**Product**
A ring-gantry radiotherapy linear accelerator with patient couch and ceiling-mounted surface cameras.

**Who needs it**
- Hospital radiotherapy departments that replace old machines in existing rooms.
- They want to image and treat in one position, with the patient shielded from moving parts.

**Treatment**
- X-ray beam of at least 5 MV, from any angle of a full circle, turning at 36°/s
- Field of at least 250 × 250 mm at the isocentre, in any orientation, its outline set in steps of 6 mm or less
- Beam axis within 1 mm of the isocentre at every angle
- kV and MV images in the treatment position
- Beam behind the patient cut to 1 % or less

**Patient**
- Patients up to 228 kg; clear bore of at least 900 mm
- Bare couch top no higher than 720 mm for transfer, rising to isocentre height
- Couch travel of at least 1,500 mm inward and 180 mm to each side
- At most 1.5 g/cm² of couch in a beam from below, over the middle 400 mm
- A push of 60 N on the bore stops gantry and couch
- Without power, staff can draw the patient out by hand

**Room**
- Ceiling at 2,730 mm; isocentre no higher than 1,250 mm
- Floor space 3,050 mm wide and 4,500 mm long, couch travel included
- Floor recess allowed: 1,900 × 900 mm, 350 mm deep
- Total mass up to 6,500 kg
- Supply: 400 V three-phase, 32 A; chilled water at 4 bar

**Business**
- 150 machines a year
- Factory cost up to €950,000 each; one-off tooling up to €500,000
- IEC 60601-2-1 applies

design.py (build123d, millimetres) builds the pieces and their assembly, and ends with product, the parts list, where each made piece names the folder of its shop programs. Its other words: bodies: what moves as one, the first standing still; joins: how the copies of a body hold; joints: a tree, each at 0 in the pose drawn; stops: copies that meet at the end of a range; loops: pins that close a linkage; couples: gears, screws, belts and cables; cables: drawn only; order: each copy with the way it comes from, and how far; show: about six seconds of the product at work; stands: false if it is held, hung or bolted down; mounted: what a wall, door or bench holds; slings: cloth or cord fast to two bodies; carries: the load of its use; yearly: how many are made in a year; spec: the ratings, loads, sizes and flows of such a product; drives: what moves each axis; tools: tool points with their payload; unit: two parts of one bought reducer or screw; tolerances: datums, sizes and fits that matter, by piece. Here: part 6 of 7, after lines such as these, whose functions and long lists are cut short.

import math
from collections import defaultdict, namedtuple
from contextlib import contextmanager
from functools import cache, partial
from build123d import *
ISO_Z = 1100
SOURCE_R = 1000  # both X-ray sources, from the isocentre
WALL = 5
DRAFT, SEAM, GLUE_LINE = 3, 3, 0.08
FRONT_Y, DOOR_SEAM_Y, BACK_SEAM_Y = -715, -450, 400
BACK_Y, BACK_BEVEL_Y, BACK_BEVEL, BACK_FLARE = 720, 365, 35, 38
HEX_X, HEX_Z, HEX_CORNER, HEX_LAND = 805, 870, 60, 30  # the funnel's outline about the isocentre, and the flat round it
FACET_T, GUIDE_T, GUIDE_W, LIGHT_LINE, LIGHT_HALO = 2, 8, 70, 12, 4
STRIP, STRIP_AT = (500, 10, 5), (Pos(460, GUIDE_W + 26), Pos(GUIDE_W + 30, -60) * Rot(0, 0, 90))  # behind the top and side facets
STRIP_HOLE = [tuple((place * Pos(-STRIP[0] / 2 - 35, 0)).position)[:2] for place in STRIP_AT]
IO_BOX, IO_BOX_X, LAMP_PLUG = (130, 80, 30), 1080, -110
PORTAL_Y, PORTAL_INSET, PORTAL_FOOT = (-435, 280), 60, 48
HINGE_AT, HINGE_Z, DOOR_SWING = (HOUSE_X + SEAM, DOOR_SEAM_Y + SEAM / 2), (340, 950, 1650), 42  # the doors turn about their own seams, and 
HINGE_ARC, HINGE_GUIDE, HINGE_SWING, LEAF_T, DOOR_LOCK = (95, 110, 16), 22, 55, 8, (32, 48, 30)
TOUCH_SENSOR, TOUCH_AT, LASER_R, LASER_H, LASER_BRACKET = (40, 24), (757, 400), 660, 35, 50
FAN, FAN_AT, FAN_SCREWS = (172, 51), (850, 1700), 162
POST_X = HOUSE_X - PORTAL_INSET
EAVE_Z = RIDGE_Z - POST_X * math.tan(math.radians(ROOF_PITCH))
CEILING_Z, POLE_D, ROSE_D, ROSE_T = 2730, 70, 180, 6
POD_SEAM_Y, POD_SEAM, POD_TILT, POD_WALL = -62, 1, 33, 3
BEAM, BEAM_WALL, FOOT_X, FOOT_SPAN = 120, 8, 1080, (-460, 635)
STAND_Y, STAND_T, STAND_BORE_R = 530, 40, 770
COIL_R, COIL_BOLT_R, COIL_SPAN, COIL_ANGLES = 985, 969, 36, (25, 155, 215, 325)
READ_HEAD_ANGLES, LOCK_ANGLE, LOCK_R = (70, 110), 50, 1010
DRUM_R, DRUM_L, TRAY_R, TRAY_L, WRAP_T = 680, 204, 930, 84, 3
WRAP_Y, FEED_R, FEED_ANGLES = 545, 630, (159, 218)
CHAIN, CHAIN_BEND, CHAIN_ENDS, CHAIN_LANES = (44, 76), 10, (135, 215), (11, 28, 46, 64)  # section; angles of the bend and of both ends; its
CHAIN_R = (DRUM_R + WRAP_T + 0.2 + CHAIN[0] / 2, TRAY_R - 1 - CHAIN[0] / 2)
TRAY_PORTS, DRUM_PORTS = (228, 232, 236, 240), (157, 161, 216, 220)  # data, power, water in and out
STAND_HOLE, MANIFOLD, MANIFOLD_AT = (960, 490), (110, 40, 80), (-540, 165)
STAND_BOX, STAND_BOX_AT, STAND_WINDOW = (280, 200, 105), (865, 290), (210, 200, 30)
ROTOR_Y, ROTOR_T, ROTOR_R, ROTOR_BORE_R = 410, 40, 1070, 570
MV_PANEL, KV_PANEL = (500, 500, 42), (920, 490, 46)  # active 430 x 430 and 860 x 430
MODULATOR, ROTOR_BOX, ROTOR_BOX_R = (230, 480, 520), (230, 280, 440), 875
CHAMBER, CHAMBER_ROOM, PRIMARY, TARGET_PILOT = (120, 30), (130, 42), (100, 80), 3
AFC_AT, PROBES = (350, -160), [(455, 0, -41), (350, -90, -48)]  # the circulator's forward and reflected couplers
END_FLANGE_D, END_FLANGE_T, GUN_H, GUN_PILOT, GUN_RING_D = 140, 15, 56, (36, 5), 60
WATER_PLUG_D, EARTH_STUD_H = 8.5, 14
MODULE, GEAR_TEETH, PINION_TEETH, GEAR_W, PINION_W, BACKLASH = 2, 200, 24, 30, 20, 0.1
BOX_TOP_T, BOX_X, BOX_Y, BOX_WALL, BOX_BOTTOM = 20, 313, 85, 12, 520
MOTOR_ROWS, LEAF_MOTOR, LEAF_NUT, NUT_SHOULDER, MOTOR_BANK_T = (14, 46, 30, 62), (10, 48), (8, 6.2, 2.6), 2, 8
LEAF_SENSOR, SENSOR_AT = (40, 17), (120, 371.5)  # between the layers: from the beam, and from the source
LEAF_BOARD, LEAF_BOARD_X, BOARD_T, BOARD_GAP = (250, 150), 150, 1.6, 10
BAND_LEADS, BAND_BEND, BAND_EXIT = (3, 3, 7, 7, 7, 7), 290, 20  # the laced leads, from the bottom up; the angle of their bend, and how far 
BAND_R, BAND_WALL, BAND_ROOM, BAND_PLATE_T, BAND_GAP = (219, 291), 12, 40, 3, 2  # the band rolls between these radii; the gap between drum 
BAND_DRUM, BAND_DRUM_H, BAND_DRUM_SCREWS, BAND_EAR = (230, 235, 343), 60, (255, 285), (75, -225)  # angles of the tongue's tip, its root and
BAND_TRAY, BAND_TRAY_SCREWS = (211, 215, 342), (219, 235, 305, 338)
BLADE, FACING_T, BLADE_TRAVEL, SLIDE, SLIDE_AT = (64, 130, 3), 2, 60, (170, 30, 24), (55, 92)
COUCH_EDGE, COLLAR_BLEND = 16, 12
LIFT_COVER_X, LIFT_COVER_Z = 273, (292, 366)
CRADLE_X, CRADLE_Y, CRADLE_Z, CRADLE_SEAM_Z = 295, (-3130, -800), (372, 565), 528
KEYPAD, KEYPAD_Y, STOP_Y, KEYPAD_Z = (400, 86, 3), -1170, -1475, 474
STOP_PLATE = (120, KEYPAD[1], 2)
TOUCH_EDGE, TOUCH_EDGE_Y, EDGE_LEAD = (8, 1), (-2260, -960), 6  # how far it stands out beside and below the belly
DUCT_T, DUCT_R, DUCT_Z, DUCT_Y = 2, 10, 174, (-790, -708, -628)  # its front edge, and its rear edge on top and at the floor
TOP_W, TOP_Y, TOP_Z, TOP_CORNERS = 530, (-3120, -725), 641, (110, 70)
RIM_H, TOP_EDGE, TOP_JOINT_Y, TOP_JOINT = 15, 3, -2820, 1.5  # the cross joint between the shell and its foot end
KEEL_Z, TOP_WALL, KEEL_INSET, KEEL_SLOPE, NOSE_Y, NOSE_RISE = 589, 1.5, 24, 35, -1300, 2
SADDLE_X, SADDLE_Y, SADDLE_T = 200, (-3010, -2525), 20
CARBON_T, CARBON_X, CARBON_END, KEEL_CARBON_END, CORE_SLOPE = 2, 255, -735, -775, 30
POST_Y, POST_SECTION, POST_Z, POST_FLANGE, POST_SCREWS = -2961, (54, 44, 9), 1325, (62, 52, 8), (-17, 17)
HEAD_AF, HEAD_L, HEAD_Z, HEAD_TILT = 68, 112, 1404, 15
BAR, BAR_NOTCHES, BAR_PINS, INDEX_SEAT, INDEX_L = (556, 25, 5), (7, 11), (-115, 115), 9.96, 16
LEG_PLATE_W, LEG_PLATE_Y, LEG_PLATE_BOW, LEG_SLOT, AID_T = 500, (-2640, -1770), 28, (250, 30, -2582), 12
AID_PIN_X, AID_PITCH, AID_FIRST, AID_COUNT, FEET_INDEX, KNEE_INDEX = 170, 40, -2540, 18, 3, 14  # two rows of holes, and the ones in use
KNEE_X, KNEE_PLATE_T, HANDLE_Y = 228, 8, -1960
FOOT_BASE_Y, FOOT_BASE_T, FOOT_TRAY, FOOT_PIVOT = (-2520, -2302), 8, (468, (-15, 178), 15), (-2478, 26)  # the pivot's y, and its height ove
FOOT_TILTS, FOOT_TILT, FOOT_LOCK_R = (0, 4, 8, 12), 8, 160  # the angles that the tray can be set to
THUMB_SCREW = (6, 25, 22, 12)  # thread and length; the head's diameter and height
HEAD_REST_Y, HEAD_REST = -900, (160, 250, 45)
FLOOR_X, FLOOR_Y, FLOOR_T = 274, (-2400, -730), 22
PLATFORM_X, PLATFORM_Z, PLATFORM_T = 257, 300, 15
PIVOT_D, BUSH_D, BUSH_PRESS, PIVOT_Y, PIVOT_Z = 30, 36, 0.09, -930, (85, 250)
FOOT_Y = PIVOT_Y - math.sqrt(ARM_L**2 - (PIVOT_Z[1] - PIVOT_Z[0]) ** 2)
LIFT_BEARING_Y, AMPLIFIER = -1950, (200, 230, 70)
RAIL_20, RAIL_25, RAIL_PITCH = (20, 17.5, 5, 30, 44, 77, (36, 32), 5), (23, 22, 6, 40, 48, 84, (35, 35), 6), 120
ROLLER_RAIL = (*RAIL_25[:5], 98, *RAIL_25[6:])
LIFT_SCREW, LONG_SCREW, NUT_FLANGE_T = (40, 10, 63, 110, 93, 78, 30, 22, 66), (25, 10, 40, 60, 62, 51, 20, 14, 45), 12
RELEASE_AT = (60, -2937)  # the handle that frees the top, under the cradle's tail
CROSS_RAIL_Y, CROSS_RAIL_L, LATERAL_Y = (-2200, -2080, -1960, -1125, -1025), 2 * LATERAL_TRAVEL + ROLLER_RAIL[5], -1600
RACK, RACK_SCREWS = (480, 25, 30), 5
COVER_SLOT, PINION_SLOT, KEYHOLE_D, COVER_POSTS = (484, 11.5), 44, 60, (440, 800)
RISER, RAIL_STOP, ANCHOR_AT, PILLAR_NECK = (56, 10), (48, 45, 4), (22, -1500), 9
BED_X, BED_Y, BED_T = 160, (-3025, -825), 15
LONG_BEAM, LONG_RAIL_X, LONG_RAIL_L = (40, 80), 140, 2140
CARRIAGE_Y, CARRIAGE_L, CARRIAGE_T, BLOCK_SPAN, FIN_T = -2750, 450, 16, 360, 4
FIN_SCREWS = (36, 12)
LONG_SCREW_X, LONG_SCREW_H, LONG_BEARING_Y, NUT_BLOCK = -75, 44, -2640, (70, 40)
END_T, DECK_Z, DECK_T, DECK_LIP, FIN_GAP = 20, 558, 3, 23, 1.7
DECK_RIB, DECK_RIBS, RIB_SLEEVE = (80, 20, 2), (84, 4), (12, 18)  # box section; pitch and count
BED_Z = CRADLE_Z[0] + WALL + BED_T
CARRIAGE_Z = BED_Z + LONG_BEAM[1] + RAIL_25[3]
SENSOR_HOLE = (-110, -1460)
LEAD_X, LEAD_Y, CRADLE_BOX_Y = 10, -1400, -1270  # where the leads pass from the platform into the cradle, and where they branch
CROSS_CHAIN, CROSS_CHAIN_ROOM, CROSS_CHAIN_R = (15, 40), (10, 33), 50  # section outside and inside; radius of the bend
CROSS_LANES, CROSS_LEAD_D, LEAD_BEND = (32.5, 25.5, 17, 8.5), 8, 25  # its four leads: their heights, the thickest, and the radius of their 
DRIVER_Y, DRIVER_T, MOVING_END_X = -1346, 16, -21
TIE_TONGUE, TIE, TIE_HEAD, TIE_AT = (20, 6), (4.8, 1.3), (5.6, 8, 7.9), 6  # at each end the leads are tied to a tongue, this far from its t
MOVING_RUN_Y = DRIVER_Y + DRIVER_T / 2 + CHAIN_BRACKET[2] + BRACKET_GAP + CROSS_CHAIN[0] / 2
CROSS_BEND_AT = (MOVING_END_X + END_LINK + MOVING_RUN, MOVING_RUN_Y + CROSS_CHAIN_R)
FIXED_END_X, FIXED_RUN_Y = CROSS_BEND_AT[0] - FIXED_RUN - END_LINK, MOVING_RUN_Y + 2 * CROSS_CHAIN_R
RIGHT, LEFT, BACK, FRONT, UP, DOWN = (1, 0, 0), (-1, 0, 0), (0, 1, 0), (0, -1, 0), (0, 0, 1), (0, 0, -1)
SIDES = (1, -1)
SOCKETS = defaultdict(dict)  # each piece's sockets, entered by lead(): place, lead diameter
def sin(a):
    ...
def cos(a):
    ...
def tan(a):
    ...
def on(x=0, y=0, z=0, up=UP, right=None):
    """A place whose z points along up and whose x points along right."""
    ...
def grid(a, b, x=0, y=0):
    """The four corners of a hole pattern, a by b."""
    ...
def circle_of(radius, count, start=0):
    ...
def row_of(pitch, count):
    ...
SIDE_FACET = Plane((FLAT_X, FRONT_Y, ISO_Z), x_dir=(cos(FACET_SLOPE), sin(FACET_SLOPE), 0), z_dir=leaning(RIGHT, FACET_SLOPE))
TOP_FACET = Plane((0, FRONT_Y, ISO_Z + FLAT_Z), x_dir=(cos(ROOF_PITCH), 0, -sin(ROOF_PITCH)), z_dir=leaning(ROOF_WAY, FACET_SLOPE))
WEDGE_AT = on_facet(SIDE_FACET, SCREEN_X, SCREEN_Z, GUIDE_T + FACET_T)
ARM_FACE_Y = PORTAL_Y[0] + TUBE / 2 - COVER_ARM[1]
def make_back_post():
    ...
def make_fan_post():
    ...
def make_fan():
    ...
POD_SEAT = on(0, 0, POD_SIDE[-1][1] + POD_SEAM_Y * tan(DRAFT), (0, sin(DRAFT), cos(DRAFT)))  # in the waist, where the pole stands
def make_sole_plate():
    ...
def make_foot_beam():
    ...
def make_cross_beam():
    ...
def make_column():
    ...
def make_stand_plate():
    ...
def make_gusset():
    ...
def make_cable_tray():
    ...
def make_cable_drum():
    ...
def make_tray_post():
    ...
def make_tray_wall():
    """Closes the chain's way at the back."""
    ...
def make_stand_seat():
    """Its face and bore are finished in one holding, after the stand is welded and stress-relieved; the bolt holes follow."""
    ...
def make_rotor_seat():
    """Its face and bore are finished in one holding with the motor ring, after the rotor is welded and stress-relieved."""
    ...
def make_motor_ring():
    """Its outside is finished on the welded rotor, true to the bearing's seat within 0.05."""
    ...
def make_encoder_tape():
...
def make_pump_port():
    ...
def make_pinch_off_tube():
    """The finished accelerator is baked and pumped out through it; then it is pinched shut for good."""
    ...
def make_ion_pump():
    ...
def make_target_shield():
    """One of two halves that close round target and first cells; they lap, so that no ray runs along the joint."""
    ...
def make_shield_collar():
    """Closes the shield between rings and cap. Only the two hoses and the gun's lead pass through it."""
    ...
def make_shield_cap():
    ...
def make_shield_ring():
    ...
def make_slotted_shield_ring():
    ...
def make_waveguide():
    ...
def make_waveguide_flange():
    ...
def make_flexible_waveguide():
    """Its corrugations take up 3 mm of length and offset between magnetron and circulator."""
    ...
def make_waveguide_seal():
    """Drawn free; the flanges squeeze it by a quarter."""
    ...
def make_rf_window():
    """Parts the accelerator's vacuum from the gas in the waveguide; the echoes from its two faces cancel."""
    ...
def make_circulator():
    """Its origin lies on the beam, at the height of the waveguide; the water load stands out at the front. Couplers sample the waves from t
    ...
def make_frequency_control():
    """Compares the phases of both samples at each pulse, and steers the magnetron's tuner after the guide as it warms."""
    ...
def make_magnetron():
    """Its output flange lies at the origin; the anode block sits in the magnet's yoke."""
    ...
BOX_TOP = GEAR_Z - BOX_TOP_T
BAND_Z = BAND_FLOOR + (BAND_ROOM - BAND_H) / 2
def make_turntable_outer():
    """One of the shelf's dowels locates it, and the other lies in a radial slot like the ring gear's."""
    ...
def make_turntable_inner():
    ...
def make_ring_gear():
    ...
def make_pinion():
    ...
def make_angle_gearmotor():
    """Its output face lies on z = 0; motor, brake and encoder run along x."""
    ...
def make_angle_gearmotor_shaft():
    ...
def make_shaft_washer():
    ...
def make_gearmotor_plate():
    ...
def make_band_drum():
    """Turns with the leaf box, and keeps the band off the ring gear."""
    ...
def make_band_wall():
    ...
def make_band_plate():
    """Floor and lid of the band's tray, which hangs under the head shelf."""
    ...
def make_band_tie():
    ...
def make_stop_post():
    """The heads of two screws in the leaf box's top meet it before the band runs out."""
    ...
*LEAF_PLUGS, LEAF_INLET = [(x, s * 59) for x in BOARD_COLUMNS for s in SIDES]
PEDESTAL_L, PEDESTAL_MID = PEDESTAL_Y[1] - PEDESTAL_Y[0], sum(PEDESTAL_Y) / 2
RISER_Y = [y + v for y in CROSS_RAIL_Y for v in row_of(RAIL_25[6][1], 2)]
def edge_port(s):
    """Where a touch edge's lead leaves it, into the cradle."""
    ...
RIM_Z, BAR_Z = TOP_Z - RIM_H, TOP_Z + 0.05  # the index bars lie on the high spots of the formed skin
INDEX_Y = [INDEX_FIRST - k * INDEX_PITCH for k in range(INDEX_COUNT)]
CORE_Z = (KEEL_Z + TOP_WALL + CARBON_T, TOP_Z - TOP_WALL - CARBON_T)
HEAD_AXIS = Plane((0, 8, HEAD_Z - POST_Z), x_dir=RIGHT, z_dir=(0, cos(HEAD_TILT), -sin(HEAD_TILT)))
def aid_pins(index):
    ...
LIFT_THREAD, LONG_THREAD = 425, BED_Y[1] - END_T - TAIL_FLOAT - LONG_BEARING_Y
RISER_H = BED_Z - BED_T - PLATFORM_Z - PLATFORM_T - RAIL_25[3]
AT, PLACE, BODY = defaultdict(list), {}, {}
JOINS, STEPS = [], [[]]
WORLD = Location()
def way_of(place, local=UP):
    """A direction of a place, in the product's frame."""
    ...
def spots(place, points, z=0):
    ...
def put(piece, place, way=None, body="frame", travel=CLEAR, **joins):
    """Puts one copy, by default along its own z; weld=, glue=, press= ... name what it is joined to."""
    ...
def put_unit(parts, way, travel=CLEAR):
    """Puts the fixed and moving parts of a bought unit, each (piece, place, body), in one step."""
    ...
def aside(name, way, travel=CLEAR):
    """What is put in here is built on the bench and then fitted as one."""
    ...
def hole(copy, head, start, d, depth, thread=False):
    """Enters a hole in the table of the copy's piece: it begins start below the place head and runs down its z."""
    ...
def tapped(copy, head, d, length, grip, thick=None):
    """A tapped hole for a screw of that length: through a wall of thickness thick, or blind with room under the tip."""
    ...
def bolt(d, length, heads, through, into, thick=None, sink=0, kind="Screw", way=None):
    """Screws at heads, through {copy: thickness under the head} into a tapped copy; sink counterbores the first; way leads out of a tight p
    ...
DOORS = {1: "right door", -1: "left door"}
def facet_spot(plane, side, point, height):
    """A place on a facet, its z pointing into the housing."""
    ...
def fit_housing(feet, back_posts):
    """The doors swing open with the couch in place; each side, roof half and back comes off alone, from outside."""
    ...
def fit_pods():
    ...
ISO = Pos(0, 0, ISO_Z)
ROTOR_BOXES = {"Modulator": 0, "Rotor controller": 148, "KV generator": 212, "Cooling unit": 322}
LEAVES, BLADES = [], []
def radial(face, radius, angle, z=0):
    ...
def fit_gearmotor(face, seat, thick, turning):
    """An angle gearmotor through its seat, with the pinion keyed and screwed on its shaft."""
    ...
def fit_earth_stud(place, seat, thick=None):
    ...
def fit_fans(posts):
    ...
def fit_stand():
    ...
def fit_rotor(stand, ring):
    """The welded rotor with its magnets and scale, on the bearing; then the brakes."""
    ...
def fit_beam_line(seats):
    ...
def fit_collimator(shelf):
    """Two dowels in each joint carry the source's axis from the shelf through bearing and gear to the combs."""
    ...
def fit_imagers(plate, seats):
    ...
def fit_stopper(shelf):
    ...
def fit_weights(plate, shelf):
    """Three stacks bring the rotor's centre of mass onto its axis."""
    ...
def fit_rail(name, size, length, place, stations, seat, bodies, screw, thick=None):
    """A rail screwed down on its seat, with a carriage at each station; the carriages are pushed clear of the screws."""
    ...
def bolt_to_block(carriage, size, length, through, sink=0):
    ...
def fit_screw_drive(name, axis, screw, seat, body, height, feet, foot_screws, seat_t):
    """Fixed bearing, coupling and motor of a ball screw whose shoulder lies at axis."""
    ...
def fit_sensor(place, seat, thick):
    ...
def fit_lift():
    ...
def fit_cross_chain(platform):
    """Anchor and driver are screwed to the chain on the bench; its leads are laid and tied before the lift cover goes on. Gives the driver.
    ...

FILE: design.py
def fit_cradle(platform):
    deck, bed_under = PLATFORM_Z + PLATFORM_T, on(0, 0, BED_Z - BED_T, DOWN, LEFT)
    blocks = [fit_rail("Cross", ROLLER_RAIL, CROSS_RAIL_L, on(0, y, deck), [0], platform, ("platform", "cradle"), 25, PLATFORM_T)[0] for y in CROSS_RAIL_Y]
    for y in (CROSS_RAIL_Y[0], CROSS_RAIL_Y[-1]):
        for s in SIDES:
            stop = put("Rail stop", on(s * PLATFORM_X, y, PLATFORM_Z, (s, 0, 0), (0, s, 0)), body="platform")
            bolt(6, 16, spots(PLACE[stop], [(v, PLATFORM_T / 2) for v in row_of(28, 2)], RAIL_STOP[2]), {stop: RAIL_STOP[2]}, platform, kind="Button screw")
    rack = put("Rack", on(0, LATERAL_Y - MODULE * PINION_TEETH / 2, deck), body="platform")
    bolt(6, 35, spots(PLACE[rack], [(x, -13) for x in row_of(100, RACK_SCREWS)], RACK[2] - 7), {rack: RACK[2] - 7}, platform, PLATFORM_T, sink=7)
    fit_sensor(on(-215, ANCHOR_AT[1], deck), platform, PLATFORM_T)
    driver = fit_cross_chain(platform)
    posts = [put("Cover pillar", place, body="platform") for place in spots(WORLD, grid(*COVER_POSTS, 0, PEDESTAL_MID), deck)]
    cover = put("Lift cover", WORLD, body="platform")
    for post in posts:
        rise = LIFT_COVER_Z[1] - deck
        hole(cover, PLACE[post], -rise, PILLAR_NECK + 0.5, WALL)
        bolt(6, 60, [PLACE[post] * Pos(0, 0, rise)], {None: rise}, platform, PLATFORM_T, kind="Button screw")
    risers = [put("Riser", on(0, y, deck + RAIL_25[3]), body="cradle") for y in (*RISER_Y, DRIVER_Y)]
    middle, axis_z = sum(BED_Y) / 2, BED_Z + LONG_SCREW_H
    with aside("cradle", UP):
        bed = put("Bed", on(0, 0, BED_Z - BED_T), body="cradle")
        fit_gearmotor(on(0, LATERAL_Y, BED_Z, DOWN, FRONT), bed, BED_T, "lateral pinion")
        anchor = put("Wire anchor", on(*ANCHOR_AT, BED_Z - BED_T, DOWN), body="cradle")
        tapped(bed, PLACE[anchor], 6, 12, 0, BED_T)
        fit_earth_stud(on(-15, LEAD_Y - 70, BED_Z), bed, BED_T)
        box = put("Cradle box", on(35, CRADLE_BOX_Y, BED_Z), body="cradle")
        bolt(4, 40, spots(PLACE[box], [(-20, 25), (50, -25)], IO_BOX[2]), {box: IO_BOX[2]}, bed, BED_T)
        runners = []
        for s in SIDES:
            beam = put("Long beam", on(s * LONG_RAIL_X, middle, BED_Z, UP, BACK), body="cradle")
            bolt(8, 20, spots(bed_under, [(-s * LONG_RAIL_X, middle + v) for v in row_of(290, 8)], -9), {bed: BED_T - 9}, beam, sink=9)
            hole(beam, PLACE[beam] * on(CRADLE_BOX_Y - middle, LONG_BEAM[0] / 2, IO_BOX[2] / 2 + 3, BACK), 0, 24, LONG_BEAM[0])
            runners += fit_rail("Long", RAIL_25, LONG_RAIL_L, PLACE[beam] * Pos(0, 0, LONG_BEAM[1]), [CARRIAGE_Y - middle + v for v in row_of(BLOCK_SPAN, 2)], beam, ("cradle", "top"), 25)
        axis = on(LONG_SCREW_X, LONG_BEARING_Y, axis_z, BACK, LEFT)
        seat = on(LONG_SCREW_X, CARRIAGE_Y + CARRIAGE_L / 2 - 20, axis_z, BACK, LEFT)
        with aside("long screw", UP):
            hanger = put("Nut block", seat * Pos(0, 0, -NUT_BLOCK[1]), body="top")
            screw, nut = put_unit([("Long screw", axis, "long screw"), ("Long nut", seat, "top")], BACK)
            bolt(5, 25, spots(seat, circle_of(LONG_SCREW[5] / 2, 4, 45), NUT_FLANGE_T), {nut: NUT_FLANGE_T}, hanger)
        fit_screw_drive("Long", axis, screw, bed, "cradle", LONG_SCREW_H, (-30, 30), (8, 85), BED_T)
        ring = axis * Pos(0, 0, LONG_THREAD)
        _, inner = put_unit([("Tail bearing outer", ring, "cradle"), ("Tail bearing inner", ring, "long screw")], BACK)
        JOINS.append([inner, screw, "press"])
        ends = []
        for name, place in (("Foot end plate", on(0, BED_Y[0], BED_Z, BACK, LEFT)), ("Head end plate", on(0, BED_Y[1], BED_Z, FRONT))):
            with aside(name.lower(), way_of(place, DOWN)):
                ends.append(put(name, place, body="cradle"))
                stop = place * Pos(0, CARRIAGE_Z + CARRIAGE_T / 2 - BED_Z, END_T)
                tapped(ends[-1], stop, 6, 12, 0, END_T)
                put("Buffer", stop, body="cradle")
                if name == "Head end plate":
                    fit_sensor(place * Pos(LONG_SCREW_X, LONG_SCREW_H + 50, END_T), ends[-1], END_T)
            bolt(8, 20, [place * on(x, 9 - BED_T, END_T / 2, FRONT) for x in (-120, 0, 120)], {bed: BED_T - 9}, ends[-1], sink=9)
        with aside("carriage", UP):
            carriage = put("Carriage", on(0, CARRIAGE_Y, CARRIAGE_Z), body="top")
            fins = [put("Fin", on(s * SADDLE_X, CARRIAGE_Y, CARRIAGE_Z, (s, 0, 0), (0, s, 0)), body="top") for s in SIDES]
            for fin in fins:
                bolt(8, 20, spots(PLACE[fin], [(v, CARRIAGE_T / 2) for v in row_of(*FIN_SCREWS)], FIN_T), {fin: FIN_T}, carriage, kind="Button screw")
        for runner in runners:
            bolt_to_block(runner, RAIL_25, 16, {carriage: CARRIAGE_T - 7}, 7)
        bolt(6, 20, [seat * on(x, CARRIAGE_Z + CARRIAGE_T - 7 - axis_z, -NUT_BLOCK[1] / 2, BACK) for x in (-22, 0, 22)], {carriage: CARRIAGE_T - 7}, hanger, sink=7)
        with aside("cradle cover", DOWN):
            tub = put("Cradle cover", WORLD, body="cradle")
            hole(tub, PLACE[anchor], -WALL, 12, WALL)
            for s in SIDES:
                def wall(y):
                    return on(s * (CRADLE_X - (CRADLE_SEAM_Z - KEYPAD_Z) * tan(DRAFT)), y, KEYPAD_Z, (s * cos(DRAFT), 0, -sin(DRAFT)), (0, s, 0))

                hole(tub, wall(KEYPAD_Y), 0, 16, WALL)
                hole(tub, wall(STOP_Y), 0, 22.5, WALL)
                put("Keypad", wall(KEYPAD_Y), body="cradle", glue=tub)
                surround = put("Stop plate", wall(STOP_Y), body="cradle", glue=tub)
                hole(surround, wall(STOP_Y), -STOP_PLATE[2], 22.5, STOP_PLATE[2])
                put("Stop button", wall(STOP_Y) * Pos(0, 0, STOP_PLATE[2]), body="cradle")
                put("Stop button nut", wall(STOP_Y) * on(0, 0, -WALL, DOWN), body="cradle", travel=60)
                z = CRADLE_Z[0] + COUCH_EDGE
                x = CRADLE_X - (CRADLE_SEAM_Z - z) * tan(DRAFT) - COUCH_EDGE / cos(DRAFT)
                edge = put("Touch edge", on(s * x, sum(TOUCH_EDGE_Y) / 2, z, UP, (s, 0, 0)), (s, 0, -1), "cradle", 100, glue=tub)
                at, way = edge_port(s)
                hole(tub, PLACE[edge] * on(*at, -Vector(way), BACK), -1, EDGE_LEAD, WALL + 2)
        bolt(5, 16, spots(bed_under, [(s * 100, y) for s in SIDES for y in (-2900, -2500, -1900, -1250, -900)], WALL), {tub: WALL}, bed, BED_T, kind="Button screw")
        handle = put("Release handle", on(*RELEASE_AT, BED_Z - BED_T, DOWN), body="cradle", travel=60)
        tapped(bed, PLACE[handle], 12, BED_T, 0, BED_T)
        hole(tub, PLACE[handle], -WALL, 22, WALL)
        for name in ("Right shoulder", "Left shoulder"):
            put(name, WORLD, body="cradle", glue=tub)
    for k, riser in enumerate(risers):
        length, seat = (45, blocks[k // 2]) if k < len(RISER_Y) else (50, driver)
        bolt(6, length, spots(PLACE[riser], [(x, 0) for x in row_of(RAIL_25[6][0], 2)], RISER_H + BED_T), {bed: BED_T, riser: RISER_H}, seat)
    under, fixings = DECK_Z - DECK_T - DECK_RIB[1], []
    with aside("deck", UP):
        lid = put("Deck", on(0, 0, DECK_Z), body="cradle")
        for x in row_of(*DECK_RIBS):
            rib = put("Deck rib", on(x, BED_Y[0], under + DECK_RIB[1] / 2, BACK), DOWN, "cradle", glue=lid)
            for end, y in zip(ends, (BED_Y[0] + END_T / 2, BED_Y[1] - END_T / 2)):
                sleeve = put("Rib sleeve", on(x, y, under), DOWN, "cradle", 30, glue=rib)
                hole(rib, PLACE[sleeve], -DECK_RIB[2], RIB_SLEEVE[0] + 0.1, DECK_RIB[2])
                fixings.append(([on(x, y, DECK_Z)], {lid: DECK_T, rib: DECK_RIB[2], sleeve: RIB_SLEEVE[1]}, end))
    for fixing in fixings:
        bolt(6, 35, *fixing, kind="Button screw")
    return fins


def fit_leg_support(bars):
    """Leg plate, knee cushion and foot holder only lie on their pins, and lift off one by one."""
    z = BAR_Z + BAR[2] + AID_T
    plate = put("Leg plate", on(0, 0, z - AID_T), body="top", travel=300, rests=bars)

    def pins(seat, index, thick):
        for place in spots(WORLD, aid_pins(index), z + thick - INDEX_L):
            put("Index pin", place, DOWN, "top", glue=seat)

    with aside("knee cushion", UP, 300):
        knee = put("Knee plate", on(0, 0, z), body="top", rests=plate)
        pins(knee, KNEE_INDEX, KNEE_PLATE_T)
        put("Knee cushion", on(0, 0, z + KNEE_PLATE_T), body="top", glue=knee)
    (width, (back, _), thick), (d, length, _, _) = FOOT_TRAY, THUMB_SCREW
    holder = on(0, FOOT_PIVOT[0], z + FOOT_BASE_T + FOOT_PIVOT[1]) * Rot(FOOT_TILT, 0, 0)
    with aside("foot holder", UP, 300):
        tray = put("Foot tray", holder * Pos(0, 0, -thick / 2), body="top")
        put("Foot board", holder * on(0, back, 0, FRONT), body="top", glue=tray)
        put("Foot cushion", holder * Pos(0, back, thick / 2), body="top", glue=tray)
        cheeks = [put("Foot cheek", on(s * (width + AID_T) / 2 - AID_T / 2, FOOT_PIVOT[0], z + FOOT_BASE_T, RIGHT), (s, 0, 0), "top") for s in SIDES]
        for head in (holder * on(s * (width / 2 + AID_T), v, 0, (s, 0, 0)) for s in SIDES for v in (0, FOOT_LOCK_R)):
            tapped(tray, head, d, length, AID_T)
            put("Thumb screw", head, body="top", travel=length + 2)
        base = put("Foot base", on(0, 0, z), DOWN, "top", glue=cheeks, rests=plate)
        pins(base, FEET_INDEX, FOOT_BASE_T)


def fit_top(fins):
    under = on(0, 0, KEEL_Z - SADDLE_T, DOWN, LEFT)
    with aside("couch top", UP, 300):
        keel = put("Top keel", WORLD, body="top")
        lower = put("Keel carbon plate", WORLD, body="top", glue=keel)
        insert = put("Top insert", on(0, 0, CORE_Z[0]), body="top", glue=lower)
        core = put("Top core", WORLD, body="top", glue=lower)
        upper = put("Carbon plate", on(0, 0, CORE_Z[1]), body="top", glue=[insert, core])
        skin = put("Top skin", WORLD, body="top", glue=[keel, upper])
        end = put("Top foot end", on(0, 0, RIM_Z), body="top", glue=[keel, insert])
        saddle = put("Saddle", on(0, 0, KEEL_Z - SADDLE_T), DOWN, "top")
        bolt(8, 35, spots(under, [(s * (SADDLE_X - 45), CARRIAGE_Y + 15 + v) for s in SIDES for v in row_of(120, 4)], -9), {saddle: SADDLE_T - 9, keel: TOP_WALL, lower: CARBON_T}, insert, sink=9)
        flange = put("Post flange", on(0, POST_Y, TOP_Z), body="top")
        post = put("Camera post", on(0, POST_Y, TOP_Z + POST_FLANGE[2]), body="top")
        stack = {saddle: SADDLE_T - 10, keel: TOP_WALL, lower: CARBON_T, insert: RIM_Z - CORE_Z[0], end: RIM_H, flange: POST_FLANGE[2]}
        bolt(6, 90, spots(under, [(x, POST_Y) for x in POST_SCREWS], -10), stack, post, sink=10)
        for copy in stack:
            hole(copy, under * Pos(0, POST_Y), 0, 14, sum(stack.values()) + 10)
        head = put("Camera head", on(0, POST_Y, POST_Z), body="top")
        for s in SIDES:
            bolt(4, 10, [on(s * (POST_SECTION[0] / 2 + 3), POST_Y, POST_Z + 15, (s, 0, 0))], {head: 3}, post, kind="Button screw")
        put("Patient camera", PLACE[head] * HEAD_AXIS.location * Pos(0, 0, HEAD_L / 2 - 46), body="top", glue=head)
    for fin in fins:
        bolt(8, 20, spots(PLACE[fin], [(v, KEEL_Z - SADDLE_T / 2 - CARRIAGE_Z) for v in row_of(*FIN_SCREWS)], FIN_T), {fin: FIN_T}, saddle, kind="Button screw")
    bars = []
    for k in BAR_NOTCHES:
        with aside(f"index bar {len(bars) + 1}", UP, 100):
            bars.append(put("Index bar", on(0, INDEX_Y[k], BAR_Z), body="top", rests=skin))
            for x, z, way in [(s * TOP_W / 2, BAR[2] - INDEX_L, DOWN) for s in SIDES] + [(x, 0, UP) for x in BAR_PINS]:
                put("Index pin", on(x, INDEX_Y[k], BAR_Z + z), way, "top", press=bars[-1])
    fit_leg_support(bars)
    with aside("head rest", UP, 200):
        base = put("Head rest", on(0, HEAD_REST_Y, TOP_Z), body="top", rests=skin)
        put("Head cushion", on(0, HEAD_REST_Y, TOP_Z + HEAD_REST[2]), body="top", glue=base)


# ---------------------------------------------------------------- leads and hoses
Plug = namedtuple("Plug", "copy at way out", defaults=[60])  # a place on a copy, the way its lead leaves, and how far it runs straight
LEADS = []
POWER, SIGNAL, PULSE, WATER = "#e07818 plastic", "black rubber", "#a02820 plastic", "#2860b0 plastic"
EARTH = "#8fb82e plastic"
Bend = namedtuple("Bend", "x y z r")  # a square corner with a radius of its own
CHAIN_LEADS = [(10, SIGNAL), (14, POWER), (14, WATER), (14, WATER)]


def lead(d, finish, *route):
    """A lead along plugs and corners, its bends rounded; a body's name says what carries the corners after it."""
    corners, radii, body = [], {}, "frame"
    for stop in route:
        if isinstance(stop, str):
            body = stop
        elif isinstance(stop, Plug):
            body, socket = BODY[stop.copy], on(*stop.at, stop.way)
            SOCKETS[stop.copy.rpartition("-")[0]][stop.at] = (socket, d)
            corners += [(body, (PLACE[stop.copy] * socket * Pos(0, 0, z)).position) for z in (0, stop.out)[::-1 if corners else 1]]
        elif isinstance(stop, Bend):
            radii[len(corners)] = stop.r
            corners.append((body, Vector(stop[:3])))
        else:
            corners.append((body, Vector(stop)))
    through = []
    for k, ((body_a, a), (body_b, b)) in enumerate(zip(corners, corners[1:])):
        way, length, bent = (b - a).normalized(), (b - a).length, (k > 0, k < len(corners) - 2)
        reach = min(length / 2 if all(bent) else max(length - 10, 0.6 * length), 8 * d)
        after, before = (radii.get(k + i, reach * bent[i]) for i in (0, 1))
        ends = [(body_a, a + way * after), (body_b, b - way * before)]
        through += [[name, [round(v, 1) for v in p], [round(v, 3) for v in way]] for name, p in ends[:1 + (length - after - before > 1)]]
    LEADS.append({"d": d, "finish": finish, "through": through})


def about(radius, angle, y):
    return (radius * cos(angle), y, ISO_Z + radius * sin(angle))


def around(radius, start, end, y):
    count = math.ceil(abs(end - start) / 14)
    return [about(radius, start + (end - start) * k / count, y) for k in range(count + 1)]


def above(*points):
    """Points whose height is given from the isocentre."""
    return [(x, y, ISO_Z + z) for x, y, z in points]


def case_plug(piece, way, along, height=45, out=70):
    """On a side of a cabinet."""
    w, h, _ = MODULATOR if piece == "Modulator" else ROTOR_BOX if piece in ROTOR_BOXES else AMPLIFIER if piece == "Couch amplifier" else STAND_BOX
    return Plug(f"{piece}-1", (way[0] * w / 2 or along, way[1] * h / 2 or along, height), way, out)


def box_plug(box, way, along, out=30):
    return Plug(box, (way[0] * IO_BOX[0] / 2 or along, way[1] * IO_BOX[1] / 2 or along, IO_BOX[2] / 2), way, out)

def wire_stand():
    rear, control = STAND_Y + STAND_T, "Gantry controller"
    for d, finish, v, z in ((14, POWER, -70, 85), (8, SIGNAL, -35, 105)):
        lead(d, finish, case_plug("Power unit", LEFT, -v, 85), (650 - z / 4, rear + 100, z), (z / 4 - 650, rear + 100, z), case_plug(control, LEFT, v, 85))
    sources = [case_plug(control, LEFT, 80, CHAIN_LANES[0], 45), case_plug(control, LEFT, 15, CHAIN_LANES[1], 80),
               *(Plug("Water manifold-1", (x, -MANIFOLD[1] / 2, lane), FRONT, out) for x, lane, out in zip((-32, 32), CHAIN_LANES[2:], (70, 35)))]
    for (d, finish), source, lane, port in zip(CHAIN_LEADS, sources, CHAIN_LANES, TRAY_PORTS):
        lead(d, finish, source, about(TRAY_R + 25, port, rear + lane), about(TRAY_R - 45, port, rear + lane), Plug("Chain outer run-1", (CHAIN_R[1], 0, -lane), BACK))
    loads = [*((9, POWER, a, Plug(f"Coil unit-{k + 1}", (COIL_R, 0, 20), RIGHT)) for k, a in enumerate(COIL_ANGLES)),
             *((5, SIGNAL, a, Plug(f"Gantry brake-{k + 1}", (40, 95, 13), BACK, 30)) for k, a in enumerate((0, 180))),
             *((5, SIGNAL, a, Plug(f"Read head-{k + 1}", (11, 0, 11), RIGHT, 125)) for k, a in enumerate(READ_HEAD_ANGLES))]
    for k, (d, finish, angle, load) in enumerate(loads):
        u, v = circle_of(22, len(loads))[3 * k % len(loads)]
        x, z, y, radius = u - STAND_HOLE[0], v + STAND_HOLE[1], STAND_Y - 12 - 9 * (k % 3), 1046 + 6 * (k // 3)
        run = [] if abs(angle - 212) < 10 else around(radius, 204, angle + 10, y) if angle < 212 else around(radius - 20, 226, angle - 6, y)
        lead(d, finish, case_plug(control, BACK, 115 - 22 * (k % 5), 55 + 25 * (k // 5), 40), (x, rear + 50, z), (x, STAND_Y - 45, z), *run, load)
    for along, height, radius, end, load in ((-20, 20, 980, 104, Plug("Limit switch-1", (0, -30, 20), FRONT, 40)), (-40, 95, 1000, 160, Plug("Fan-2", (0, -FAN[0] / 2, 20), FRONT, 40)),
                                             (-60, 70, 980, 30, Plug("Fan-1", (0, FAN[0] / 2, 20), BACK, 40))):
        lead(5, SIGNAL, case_plug(control, BACK, along, height, 40), *around(radius, 208, end, rear + height), load)
    lead(5, SIGNAL, case_plug(control, LEFT, 50, 95, 50), *around(975, 245, 262, rear + 100), about(975, 272, rear + 42), Plug("Limit switch-2", (0, 30, 40), BACK, 40))
    # Mains, console and chilled water come up from the floor.
    for d, finish, inlet in ((20, POWER, case_plug("Power unit", BACK, -60, 70)), (10, SIGNAL, case_plug(control, FRONT, -110, 70)),
                             *((16, WATER, Plug("Water manifold-1", (x, MANIFOLD[1] / 2, 55), BACK)) for x in (-32, 32))):
        lead(d, finish, inlet._replace(out=(PLACE[inlet.copy] * Pos(*inlet.at)).position.Z))
    lead(6, EARTH, case_plug("Power unit", FRONT, 0, 70, 50), Plug("Earth stud-1", (0, 0, EARTH_STUD_H), UP, 56))
    for s, box in zip(SIDES, ("Door box-1", "Door box-2")):
        lead(8, SIGNAL, case_plug(control, FRONT, -40 - 30 * s, 70, 140), (s * 1000, rear + 70, 30), (s * 1000, FOOT_SPAN[0] + 220, 30),
             (s * 1000, FOOT_SPAN[0] + 140, 160), (s * 1000, FOOT_SPAN[0] + 100, 290), (s * 1200, DOOR_SEAM_Y - 15, 480), box_plug(box, RIGHT, -28, 55))
    def bus(k, s):
        """The lower (s = -1) or upper port of a rear touch sensor; the first four are on the right."""
        return Plug(f"Rear touch sensor-{k}", (s * TOUCH_SENSOR[0] / 2, 0, TOUCH_SENSOR[1] / 2), (s, 0, 0), 30)

    y = BACK_Y - WALL - TOUCH_SENSOR[1] / 2
    lead(4, SIGNAL, case_plug(control, LEFT, -85, 90, 60), (-600, y, 130), (-330, y, 130), bus(5, -1))
    lead(4, SIGNAL, bus(4, 1), bus(8, 1))
    for s, first in zip(SIDES, (1, 5)):
        for k, run in enumerate(([], [], [(s * 720, y, 1600)])):
            lead(4, SIGNAL, bus(first + k, 1), *run, bus(first + k + 1, -1))


def wire_housing():
    for k, s in enumerate(SIDES):
        box, y = f"Door box-{k + 1}", ARM_FACE_Y - IO_BOX[2] / 2

        def behind(plane, u, v, depth=30):
            return facet_spot(plane, s, (u, v), -depth).position

        def onto_door(along):
            """Up beside the hinges, where the lead only twists as the door swings."""
            return [box_plug(box, RIGHT, along, 85 - along), (s * (1235 - along), y - 10, ISO_Z + 100), DOORS[s], (s * (POST_X - along), y - 60, HINGE_Z[2] - 90)]

        lead(6, SIGNAL, *onto_door(-12), behind(SIDE_FACET, WEDGE_AT[0] + 60, WEDGE_AT[1] + 100, 50), behind(SIDE_FACET, *WEDGE_AT, 50), behind(SIDE_FACET, *WEDGE_AT, -GUIDE_T),
             Plug(f"Touchscreen-{k + 1}", (0, 0, 0), DOWN, 20))
        for n, (plane, along) in enumerate(((TOP_FACET, 2), (SIDE_FACET, 14))):
            u, v = STRIP_HOLE[n]
            run = [behind(SIDE_FACET, 300, 650), behind(TOP_FACET, 800, 160), behind(plane, u + 60, v + 30)] if plane is TOP_FACET else [behind(SIDE_FACET, 380, 400)]
            lead(3, SIGNAL, *onto_door(along), *run, behind(plane, u, v), behind(plane, u, v, -GUIDE_T / 2), Plug(f"Light strip-{2 * k + n + 1}", (-STRIP[0] / 2, 0, STRIP[2] / 2), LEFT, 8))
        lead(4, SIGNAL, box_plug(box, RIGHT, 28, 35), (s * 1180, y, EAVE_Z - 120), (s * 1100, PORTAL_Y[0], EAVE_Z + 30), Plug(f"Door lock-{k + 1}", (0, s * DOOR_LOCK[1] / 2, DOOR_LOCK[2] / 2), (0, s, 0), 50))
        loads = [(60, [], Plug(f"Lamp board-{2 - k}", (0, LAMP_PLUG, 0), DOWN, 36)), (-45, [], Plug(f"Setup laser-{1 + 2 * k}", (-30, 0, LASER_H), LEFT, 30)),
                 *((75 * v, above((s * TOUCH_AT[0], y - 130, v * (TOUCH_AT[1] - 55))), Plug(f"Touch sensor-{2 * k + n + 1}", (0, -TOUCH_SENSOR[0] / 2, 14), FRONT, 30)) for n, v in enumerate(SIDES))]
        if s > 0:
            loads += [(90, around(720, 15, 80, y - 80), Plug("Setup laser-2", (-30, 0, LASER_H), LEFT, 30)), (105, around(735, 15, 80, y - 170), Plug("Badge lamp-1", (0, 0, 6), UP, 40))]
        for (z, run, load), along in zip(loads, row_of(12, 6)):
            lead(4, SIGNAL, box_plug(box, LEFT, along, 35), *above((s * (HEX_X + 110), y, z), (s * (HEX_X + 60), PORTAL_Y[0], z), (s * (HEX_X - 60), PORTAL_Y[0], z)), *run, load)
    for k in (1, 2, 3):
        lead(8, SIGNAL, PLACE[f"Ceiling plate-{k}"].position + Vector(0, 0, ROSE_T), Plug(f"Surface camera-{k}", tuple((POD_SEAT * Pos(0, 0, -POD_WALL)).position), way_of(POD_SEAT), 20))


def wire_rotor():
    rear, control, face = STAND_Y + STAND_T, "Rotor controller", ROTOR_Y - 45
    ends = [[case_plug(control, LEFT, -100)], [case_plug(control, LEFT, -65)],
            *([*around(r, 232, 310, face), case_plug("Cooling unit", LEFT, v, out=out)] for r, v, out in ((595, 20, 150), (615, -20, 130)))]
    for (d, finish), lane, port, end in zip(CHAIN_LEADS, CHAIN_LANES, DRUM_PORTS, ends):
        feed = min(FEED_ANGLES, key=lambda a: abs(a - port))
        feed += math.copysign(1.2, port - feed)
        run = around(CHAIN_R[0], CHAIN_ENDS[0] + 15, port - 25, rear + lane) if finish == WATER else []
        lead(d, finish, Plug("Chain inner run-1", (CHAIN_R[0], 0, -lane), BACK, 40), *run, about(DRUM_R + 48, port - 10, WRAP_Y), about(DRUM_R + 48, port, WRAP_Y),
             about(FEED_R, port, WRAP_Y), about(FEED_R, feed, ROTOR_Y + ROTOR_T + 20), about(FEED_R, feed, face), *end)
    for d, v, r, y, end in ((14, 100, 600, face, [case_plug("KV generator", LEFT, -100, out=150)]), (10, 70, 560, face, [case_plug("Cooling unit", LEFT, -60, 60, 190)]),
                            (14, 40, 540, face, [case_plug("Modulator", LEFT, -20, out=220)]), (8, 10, 540, face - 25, [case_plug("Modulator", LEFT, 0, 65, 220)]),
                            (8, -15, 560, face - 25, [Plug("MV panel-1", (0, MV_PANEL[1] / 2 + 50, 16), BACK, 40)]),
                            (8, -38, 540, face - 40, [Plug("KV panel-1", (-100, KV_PANEL[1] / 2 + 50, 18), BACK, 35)])):
        last = (PLACE[end[0].copy] * Pos(*end[0].at)).position
        angle = math.degrees(math.atan2(last.Z - ISO_Z - 1, last.X)) % 360
        lead(d, POWER if d > 8 else SIGNAL, case_plug(control, LEFT, v, ROTOR_Y - y + 30 * (v < 0), 750 - r), *around(r, 170, angle - 14, y), *end)
    lead(6, EARTH, case_plug(control, BACK, -80, 70, 20), Plug("Earth stud-2", (0, 0, EARTH_STUD_H), UP, 56))
    for v, y in ((70, 160), (40, -160)):
        lead(16, PULSE, case_plug("KV generator", FRONT, v, ROTOR_Y - max(y, 10), 60), Plug("KV tube-1", (125, y, 0), RIGHT, 90))
    lead(8, POWER, case_plug("KV generator", FRONT, 70, 130), *above((-SOURCE_R - 15, 280, -180)), Plug("KV tube-1", (0, 230, 0), BACK, 50))
    for k, blade in enumerate(BLADES):
        motor = Plug(blade["by"][0], (SLIDE[0] / 2, 0, 11), RIGHT, 60)
        x, y, z = (PLACE[motor.copy] * Pos(SLIDE[0] / 2 + motor.out, 0, 11)).position - ISO.position
        run = [(x, 200, -200), (x, 200, 200)] if z < -150 else [] if z > 150 else [(x, y, 200)]
        lead(4, SIGNAL, motor, *above(*run), case_plug(control, BACK, -10, 200 + 25 * k, 50))
    over = [(-520, 720), (-520, HEAD_Z0 + 60)]
    lead(8, POWER, case_plug(control, FRONT, 0, ROTOR_Y - 160), *above(*((x, 160, z) for x, z in over), (-230, 160, HEAD_Z0 + 60)), Plug("Angle gearmotor-1", (150, 0, -66), DOWN, 40))
    lead(6, SIGNAL, case_plug(control, FRONT, 0, ROTOR_Y - 70), *above(*((x, 70, z) for x, z in over), (-260, 70, HEAD_Z0 + 25)), Plug("Monitor chamber-1", (-CHAMBER[0] / 2, 0, CHAMBER_ROOM[1] - 25), LEFT, 130))
    lead(16, PULSE, case_plug("Modulator", BACK, 0, ROTOR_Y, 300), Plug("Magnetron-1", (170, 0, -150), RIGHT, 110))
    lead(5, SIGNAL, case_plug("Modulator", BACK, -60, ROTOR_Y - 85, 300), Plug("Magnetron-1", (70, 85, -150), RIGHT, 80))
    for probe, along in zip(PROBES, (40, 0)):
        lead(6, SIGNAL, Plug("Circulator-1", probe, DOWN), box_plug("Frequency control-1", BACK, along, 60))
    lead(5, SIGNAL, case_plug("Modulator", BACK, -60, ROTOR_Y + 60, 200), *above((790, -60, 640), (640, -60, HEAD_Z0 + 15)), box_plug("Frequency control-1", RIGHT, 0, 70))
    for y, run, load in ((130, [(300, 100, FEED_Z + 140)], Plug("Electron gun-1", (22, 0, GUN_H - 6), RIGHT, 190)),
                         (160, [(285, 60, FEED_Z + 110), (285, -123, FEED_Z + 110)], Plug("Ion pump-1", (40, 0, 55), RIGHT, 59))):
        lead(8, PULSE, case_plug("Modulator", BACK, 40, ROTOR_Y - y), *above((640, y + 10, HEAD_Z0), (450, y, FEED_Z + 60), *run), load)
    port = [Plug(f"Hose elbow-{k}", (24, 0, 7), RIGHT, 155) for k in (1, 2)]
    lead(12, WATER, Plug("Cooling unit-1", (-65, 40, 400), UP, 150), *above((720, -150, -300), (720, -150, 560)), Plug("Magnetron-1", (40, -120, -200), FRONT, 70))
    lead(12, WATER, Plug("Magnetron-1", (40, -120, -120), FRONT, 170), Plug("Circulator-1", (365, -260, 0), FRONT))
    lead(8, WATER, Plug("Circulator-1", (335, -260, 0), FRONT), port[0])
    lead(8, WATER, port[1], *above((450, 200, FEED_Z), (680, 200, 600), (700, -170, 400), (700, -170, -300)), Plug("Cooling unit-1", (-65, -40, 400), UP, 170))


def through_band_tray(lane, u, v, depth):
    """From the controller through the head shelf, along the tray's wall, round the bend, back along the drum and down inside the tray, to depth under the leaf box's top."""
    d, step_, rise = BAND_LEADS[lane], 10, sum(BAND_LEADS[:lane]) + BAND_LEADS[lane] / 2
    inner, outer, z = BAND_R[0] + max(BAND_LEADS) / 2, BAND_R[1] - max(BAND_LEADS) / 2, BAND_Z + rise
    half, fan_out, ease = (outer - inner) / 2, max(BAND_LEADS) + d + rise, 4  # the leads fan out as they turn down

    def run(radius, start):
        return [Bend(*radial(ISO, radius / cos(step_ / 2), a + step_ / 2, z).position, radius * tan(step_ / 2)) for a in range(start, BAND_BEND, step_)]

    def turn(radius):
        return Bend(*(radial(ISO, radius, BAND_BEND, z) * Pos(0, half)).position, half)

    knee = radial(ISO, inner, BAND_DRUM[0], z) * Pos(0, -ease)
    edge = (knee * Rot(0, 0, -BAND_EXIT) * Pos(0, -2 * ease - fan_out)).position
    return [case_plug("Rotor controller", FRONT, 2 * u, ROTOR_Y - 2 * v), *above((u - 520, v, 720), (u - 520, v, HEAD_Z0 + 50 - u), (-270 - u, v, HEAD_Z0 + 50 - u)),
            Bend(-270 - u, v, ISO_Z + z, LEAD_BEND), *run(outer, BAND_TRAY[0] - step_ - 1), turn(outer),
            "collimator", turn(inner), *run(inner, BAND_DRUM[0])[::-1], Bend(*knee.position, ease), Bend(*edge, fan_out), (edge.X, edge.Y, ISO_Z + BOX_TOP - depth)]


def wire_collimator():
    """The leads of the four boards and both sensors are laced into a band, which rolls between drum and tray as the collimator turns, and is tied to both."""
    side = BOX_Y + BOX_WALL + 60
    for k, depth in enumerate((18, 9, 50, 41)):
        board, (u, v) = f"Leaf board-{k + 1}", grid(16, 16)[k]
        plug = Plug(board, (*LEAF_INLET, BOARD_T + 10), UP, 38)
        x, y, _ = (PLACE[board] * Pos(*plug.at)).position
        band = through_band_tray(len(BAND_LEADS) - 1 - k, u, -v, depth)
        round_bank = [(-BOX_X - 30, across, BOX_TOP - depth) for across in (band[-1][1], side)] if y > 0 else []
        lead(max(BAND_LEADS), SIGNAL, *band, *above(*round_bank, (x - 40, math.copysign(side, y), BOX_TOP - 95)), plug)
    for k, s in enumerate(SIDES):
        depth, wall = 20 + 6 * k, -BOX_Y - BOX_WALL - BOARD_GAP + 3.5
        lead(BAND_LEADS[k], SIGNAL, *through_band_tray(k, 18 * s, 0, depth), *above((6 * s, -side - 20, BOX_TOP - depth),
             (6 * s, -side - 20, SOURCE_R - SENSOR_AT[1]), (6 * s, wall, SOURCE_R - SENSOR_AT[1]), (s * SENSOR_AT[0] - s * 30, wall, SOURCE_R - SENSOR_AT[1])),
             Plug(f"Leaf sensor-{k + 1}", (0, -BOX_Y, 0), FRONT, -wall - BOX_Y))
    for one in LEAVES:
        motor = Plug(one["by"][0], (0, 0, MOTOR_BANK_T + LEAF_MOTOR[1]), UP, 10)
        s, upper, z = round(one["axis"][0]), one["name"].startswith("upper"), PLACE[motor.copy].position.Z
        y = (BOX_Y + BOX_WALL + 4) * (1 if upper else -1)
        lead(1, "#b0b0b4 plastic", motor, (s * (BOX_X + 66), y, z), (s * (BOX_X + 20), 1.25 * y, z), Plug(f"Leaf board-{1 + 2 * (not upper) + (s < 0)}", (*LEAF_PLUGS[one["number"] // 2], BOARD_T + 9), UP, 10))


def through_cross_chain(x, lane, top):
    """From under the platform up to the chain's fixed end, round its bend and round the driver, and up through the lift cover's slot into the bed."""
    z, under = PLATFORM_Z + PLATFORM_T + lane, PLATFORM_Z + PLATFORM_T + CROSS_LANES[-1] - 2 * LEAD_BEND
    fan_in, fan_out = LEAD_BEND + lane - CROSS_LANES[-1], LEAD_BEND + CROSS_LANES[1] - lane  # the leads fan out about one centre at each end
    rise, apex, nose = FIXED_END_X - TIE_TONGUE[0] - fan_in, CROSS_BEND_AT[0] + CROSS_CHAIN_R, MOVING_END_X - LEAD_BEND
    return [(x, PIVOT_Y - 70 - x / 2, under), (rise, FIXED_RUN_Y + 90 - x / 2, under), Bend(rise, FIXED_RUN_Y, under, LEAD_BEND), Bend(rise, FIXED_RUN_Y, z, fan_in),
            *(Bend(apex, y, z, CROSS_CHAIN_R) for y in (FIXED_RUN_Y, MOVING_RUN_Y)),
            "cradle", *(Bend(nose, y, z, LEAD_BEND) for y in (MOVING_RUN_Y, LEAD_Y)), Bend(MOVING_END_X + fan_out, LEAD_Y, z, fan_out), (MOVING_END_X + fan_out, LEAD_Y, top)]


def wire_couch():
    rear, amplifier, box = STAND_Y + STAND_T, "Couch amplifier", "Cradle box-1"
    for d, finish, v in ((12, POWER, 0), (8, SIGNAL, 22)):
        lead(d, finish, case_plug("Gantry controller", FRONT, 100 - v, 80, 161), (v - 975, rear - 10, 29), (v - 975, FOOT_SPAN[0] + 240, 29), (v - 905, FOOT_SPAN[0] + 140, 12), (v - 905, FOOT_SPAN[0] - 50 + v, 12),
             (-40 - v, FOOT_SPAN[0] - 50 + v, 12), (-40 - v, DUCT_Y[2], 12), (-40 - v, FLOOR_Y[1] + 15, FLOOR_T + 12), case_plug(amplifier, BACK, -40 - v, 25, 110))
    lead(10, POWER, case_plug(amplifier, FRONT, -70, 45, 80), Plug("Lift motor-1", (-12, 59, -173), LEFT, 70))
    lead(5, EARTH, case_plug(amplifier, BACK, -75, 55, 30), Plug("Earth stud-3", (0, 0, EARTH_STUD_H), UP, 41))
    lead(4, SIGNAL, case_plug(amplifier, BACK, 0, 25), Plug("Wire sensor-1", (0, -18, 22), FRONT))
    knee, floor = ((PIVOT_Y + FOOT_Y) / 2, sum(PIVOT_Z) / 2), BED_Z + 35

    def up_the_arms(x):
        return [case_plug(amplifier, BACK, 1.5 * x - 26, 25, 110), (x, PIVOT_Y + 20, FLOOR_T + 25), "outer arms", (x, PIVOT_Y + 20, PIVOT_Z[0] + 45), (x, knee[0] + 110, knee[1] - 28),
                "inner arms", (x, knee[0] + 110, knee[1] + 28), (x, PIVOT_Y, PIVOT_Z[1] - 52), "platform", (x, PIVOT_Y, PLATFORM_Z - 20)]

    crossing = ((5, EARTH, -15, [Plug("Earth stud-4", (0, 0, EARTH_STUD_H), UP, 30)]),
                (CROSS_LEAD_D, POWER, -5, [(45, LATERAL_Y + 90, floor), Plug("Angle gearmotor-2", (150, -30, -36), FRONT, 35)]),
                (CROSS_LEAD_D, POWER, 5, [(85, LATERAL_Y + 90, floor), (85, LONG_BEARING_Y - 150, floor), Plug("Long motor-1", (-12, 37, -95), LEFT, 70)]),
                (CROSS_LEAD_D, SIGNAL, 15, [box_plug(box, FRONT, -20, 15)]))
    for (d, finish, u, end), lane in zip(crossing, CROSS_LANES):  # all four are high-flex chain cable
        lead(d, finish, *up_the_arms(40 + u), *through_cross_chain(40 + u, lane, floor), *end)
    lead(4, SIGNAL, *up_the_arms(70), (70, LEAD_Y + 220, PLATFORM_Z - 15), (70, LEAD_Y, PLATFORM_Z - 20), (*SENSOR_HOLE, PLATFORM_Z - 25), (*SENSOR_HOLE, PLATFORM_Z + 37),
         Plug("Wire sensor-2", (0, 18, 22), BACK, 25))
    lead(4, SIGNAL, box_plug(box, BACK, 40), (75, BED_Y[1] - 130, BED_Z + 15), Plug("Wire sensor-3", (18, 0, 22), RIGHT))
    lead(5, "#a02820 plastic", Plug("Release handle-1", (0, 0, -BED_T), DOWN, LONG_SCREW_H), Plug("Long motor-1", (-27, 0, -150), LEFT, 40))  # the Bowden cable
    # The measuring wires
    for k, (at, body, way, end) in enumerate((((0, 0, 36), "platform", UP, PLATFORM_Z), ((18, 0, 22), "cradle", RIGHT, ANCHOR_AT[0] - 4), ((0, 0, 36), "top", FRONT, -PLACE["Long nut-1"].position.Y))):
        sensor = f"Wire sensor-{k + 1}"
        start = (PLACE[sensor] * Pos(*at)).position
        lead(0.8, "stainless steel", BODY[sensor], start, body, start + Vector(way) * (end - start.dot(Vector(way))))
    for k, s in enumerate(SIDES):
        for v, load in ((6, Plug(f"Keypad-{k + 1}", (0, 0, 0), DOWN)), (0, Plug(f"Touch edge-{k + 1}", *edge_port(s), 40)), (-6, Plug(f"Stop button-{k + 1}", (0, 0, -45), DOWN, 35))):
            lead(4, SIGNAL, box_plug(box, (s, 0, 0), v, 135 - 35 * s), load)
    x, heel, deck = SADDLE_X + FIN_T / 2, CARRIAGE_Y - CARRIAGE_L / 2 - 10, DECK_Z + 4.5
    lead(4, SIGNAL, box_plug(box, FRONT, 50), (103, LEAD_Y - 60, BED_Z + 8), (103, CARRIAGE_Y - 60, BED_Z + 8),  # a flat cable that rolls under the carriage
         "top", (103, CARRIAGE_Y - 60, CARRIAGE_Z - 20), (103, CARRIAGE_Y + 60, CARRIAGE_Z - 20), (60, CARRIAGE_Y + 60, CARRIAGE_Z - 8), (60, heel, CARRIAGE_Z - 8),
         (x, heel, CARRIAGE_Z - 8), (x, heel, deck + 16), (x - 32, heel - 22, deck + 16), (x - 55, heel - 28, deck), (60, heel, deck), (0, POST_Y - 24, deck), (0, POST_Y + 2, deck), (0, POST_Y + 2, deck + 26), (0, POST_Y, POST_Z + 30), Plug("Patient camera-1", (0, 0, 0), DOWN, 18))


def build():
    stand, feet, back_posts, fan_posts, ring = fit_stand()
    plate, seats = fit_rotor(stand, ring)
    fit_fans(fan_posts)
    fit_stopper(seats["Stopper shelf"])
    fit_beam_line(seats)
    fit_collimator(seats["Head shelf"])
    fit_imagers(plate, seats)
    fit_weights(plate, seats["Head shelf"])
    fit_housing(feet, back_posts)
    fit_top(fit_cradle(fit_lift()))
    fit_pods()
    for wire in (wire_stand, wire_housing, wire_rotor, wire_collimator, wire_couch):
        wire()


build()


def copies(piece, shape):
    return [shape.moved(place) for place in AT[piece]]


if __name__ == "__main__":
    assembly = Compound(children=[
        *copies("Cross beam", make_cross_beam()),  # Cross beam
        *copies("Foot beam", make_foot_beam()),  # Foot beam
        *copies("Sole plate", make_sole_plate()),  # Sole plate
        *copies("Stand plate", make_stand_plate()),  # Stand plate
        *copies("Column", make_column()),  # Column
        *copies("Gusset", make_gusset()),  # Gusset
        *copies("Back post", make_back_post()),  # Back post
        *copies("Fan post", make_fan_post()),  # Fan post
        *copies("Stand seat", make_stand_seat()),  # Stand seat
        *copies("Cable tray", make_cable_tray()),  # Cable tray
        *copies("Tray post", make_tray_post()),  # Tray post
        *copies("Small grommet", make_small_grommet()),  # Small grommet
        *copies("Grommet", make_grommet()),  # Grommet
        *copies("Earth stud", make_earth_stud()),  # Earth stud
        *copies("Water manifold", make_water_manifold()),  # Water manifold
        *copies("Main bearing outer", make_main_bearing_outer()),  # Main bearing outer
        *copies("Main bearing inner", make_main_bearing_inner()),  # Main bearing inner
        *copies("Coil unit", make_coil_unit()),  # Coil unit
        *copies("Read head", make_read_head()),  # Read head
        *copies("Limit switch", make_limit_switch()),  # Limit switch
        *copies("Lock bolt", make_lock_bolt()),  # Lock bolt
        *copies("Power unit", make_power_unit()),  # Power unit
        *copies("Gantry controller", make_gantry_controller()),  # Gantry controller
        *copies("Rotor plate", make_rotor_plate()),  # Rotor plate
        *copies("Rotor seat", make_rotor_seat()),  # Rotor seat
        *copies("Cable drum", make_cable_drum()),  # Cable drum
        *copies("Motor ring", make_motor_ring()),  # Motor ring
        *copies("Head shelf", make_head_shelf()),  # Head shelf
        *copies("Magnetron cheek", make_magnetron_cheek()),  # Magnetron cheek
        *copies("Cheek", make_cheek()),  # Cheek
        *copies("Stopper shelf", make_stopper_shelf()),  # Stopper shelf
        *copies("Tube shelf", make_tube_shelf()),  # Tube shelf
        *copies("Imager rib", make_imager_rib()),  # Imager rib
        *copies("Panel shelf", make_panel_shelf()),  # Panel shelf
        *copies("Circulator bracket", make_circulator_bracket()),  # Circulator bracket
        *copies("Magnet segment", make_magnet_segment()),  # Magnet segment
        *copies("Encoder tape", make_encoder_tape()),  # Encoder tape
        *copies("Gantry brake", make_gantry_brake()),  # Gantry brake
        *copies("Chain inner run", make_chain_inner_run()),  # Chain inner run
        *copies("Chain outer run", make_chain_outer_run()),  # Chain outer run
        *copies("Chain carrier", make_chain_carrier()),  # Chain carrier
        *copies("Tray wall", make_tray_wall()),  # Tray wall
        *copies("Fan", make_fan()),  # Fan
        *copies("Stopper floor", make_stopper_floor()),  # Stopper floor
        *copies("Stopper rib", make_stopper_rib()),  # Stopper rib
        *copies("Stopper wall", make_stopper_wall()),  # Stopper wall
        *copies("Stopper lid", make_stopper_lid()),  # Stopper lid
        *copies("Beam stopper", make_beam_stopper()),  # Beam stopper
        *copies("Panel pillar", make_panel_pillar()),  # Panel pillar
        *copies("MV panel", make_mv_panel()),  # MV panel

        *copies("Stopper washer", make_stopper_washer()),  # Stopper washer
        *copies("Dowel", make_dowel()),  # Dowel
        *copies("Head base", make_head_base()),  # Head base
        *copies("Monitor chamber", make_monitor_chamber()),  # Monitor chamber
        *copies("Primary collimator", make_primary_collimator()),  # Primary collimator
        *copies("Shield ring", make_shield_ring()),  # Shield ring
        *copies("Target flange", make_target_flange()),  # Target flange
        *copies("Target", make_target()),  # Target
        *copies("Water plug", make_water_plug()),  # Water plug
        *copies("End cell", make_end_cell()),  # End cell
        *copies("Accelerator cell", make_accelerator_cell()),  # Accelerator cell
        *copies("Coupling disc", make_coupling_disc()),  # Coupling disc
        *copies("Coupler cell", make_coupler_cell()),  # Coupler cell
        *copies("Buncher cell", make_buncher_cell()),  # Buncher cell
        *copies("Anode plate", make_anode_plate()),  # Anode plate
        *copies("Gun ring", make_gun_ring()),  # Gun ring
        *copies("Water pipe", make_water_pipe()),  # Water pipe
        *copies("Waveguide", make_waveguide()),  # Waveguide
        *copies("Waveguide flange", make_waveguide_flange()),  # Waveguide flange
        *copies("RF window", make_rf_window()),  # RF window
        *copies("Pump port", make_pump_port()),  # Pump port
        *copies("Pinch-off tube", make_pinch_off_tube()),  # Pinch-off tube
        *copies("Electron gun", make_electron_gun()),  # Electron gun
        *copies("Gun potting", make_gun_potting()),  # Gun potting
        *copies("Ion pump", make_ion_pump()),  # Ion pump
        *copies("Waveguide seal", make_waveguide_seal()),  # Waveguide seal
        *copies("Target shield", make_target_shield()),  # Target shield
        *copies("Circulator", make_circulator()),  # Circulator
        *copies("Slotted shield ring", make_slotted_shield_ring()),  # Slotted shield ring
        *copies("Hose elbow", make_hose_elbow()),  # Hose elbow
        *copies("Shield collar", make_shield_collar()),  # Shield collar
        *copies("Shield cap", make_shield_cap()),  # Shield cap
        *copies("Flexible waveguide", make_flexible_waveguide()),  # Flexible waveguide
        *copies("Magnetron", make_magnetron()),  # Magnetron
        *copies("Frequency control", make_frequency_control()),  # Frequency control
        *copies("Turntable outer", make_turntable_outer()),  # Turntable outer
        *copies("Turntable inner", make_turntable_inner()),  # Turntable inner
        *copies("Gearmotor plate", make_gearmotor_plate()),  # Gearmotor plate
        *copies("Angle gearmotor", make_angle_gearmotor()),  # Angle gearmotor
        *copies("Angle gearmotor shaft", make_angle_gearmotor_shaft()),  # Angle gearmotor shaft
        *copies("Pinion", make_pinion()),  # Pinion
        *copies("Shaft washer", make_shaft_washer()),  # Shaft washer
        *copies("Stop post", make_stop_post()),  # Stop post
        *copies("Band plate", make_band_plate()),  # Band plate
        *copies("Band wall", make_band_wall()),  # Band wall
        *copies("Band drum", make_band_drum()),  # Band drum
        *copies("Band tie", make_band_tie()),  # Band tie
        *copies("Ring gear", make_ring_gear()),  # Ring gear
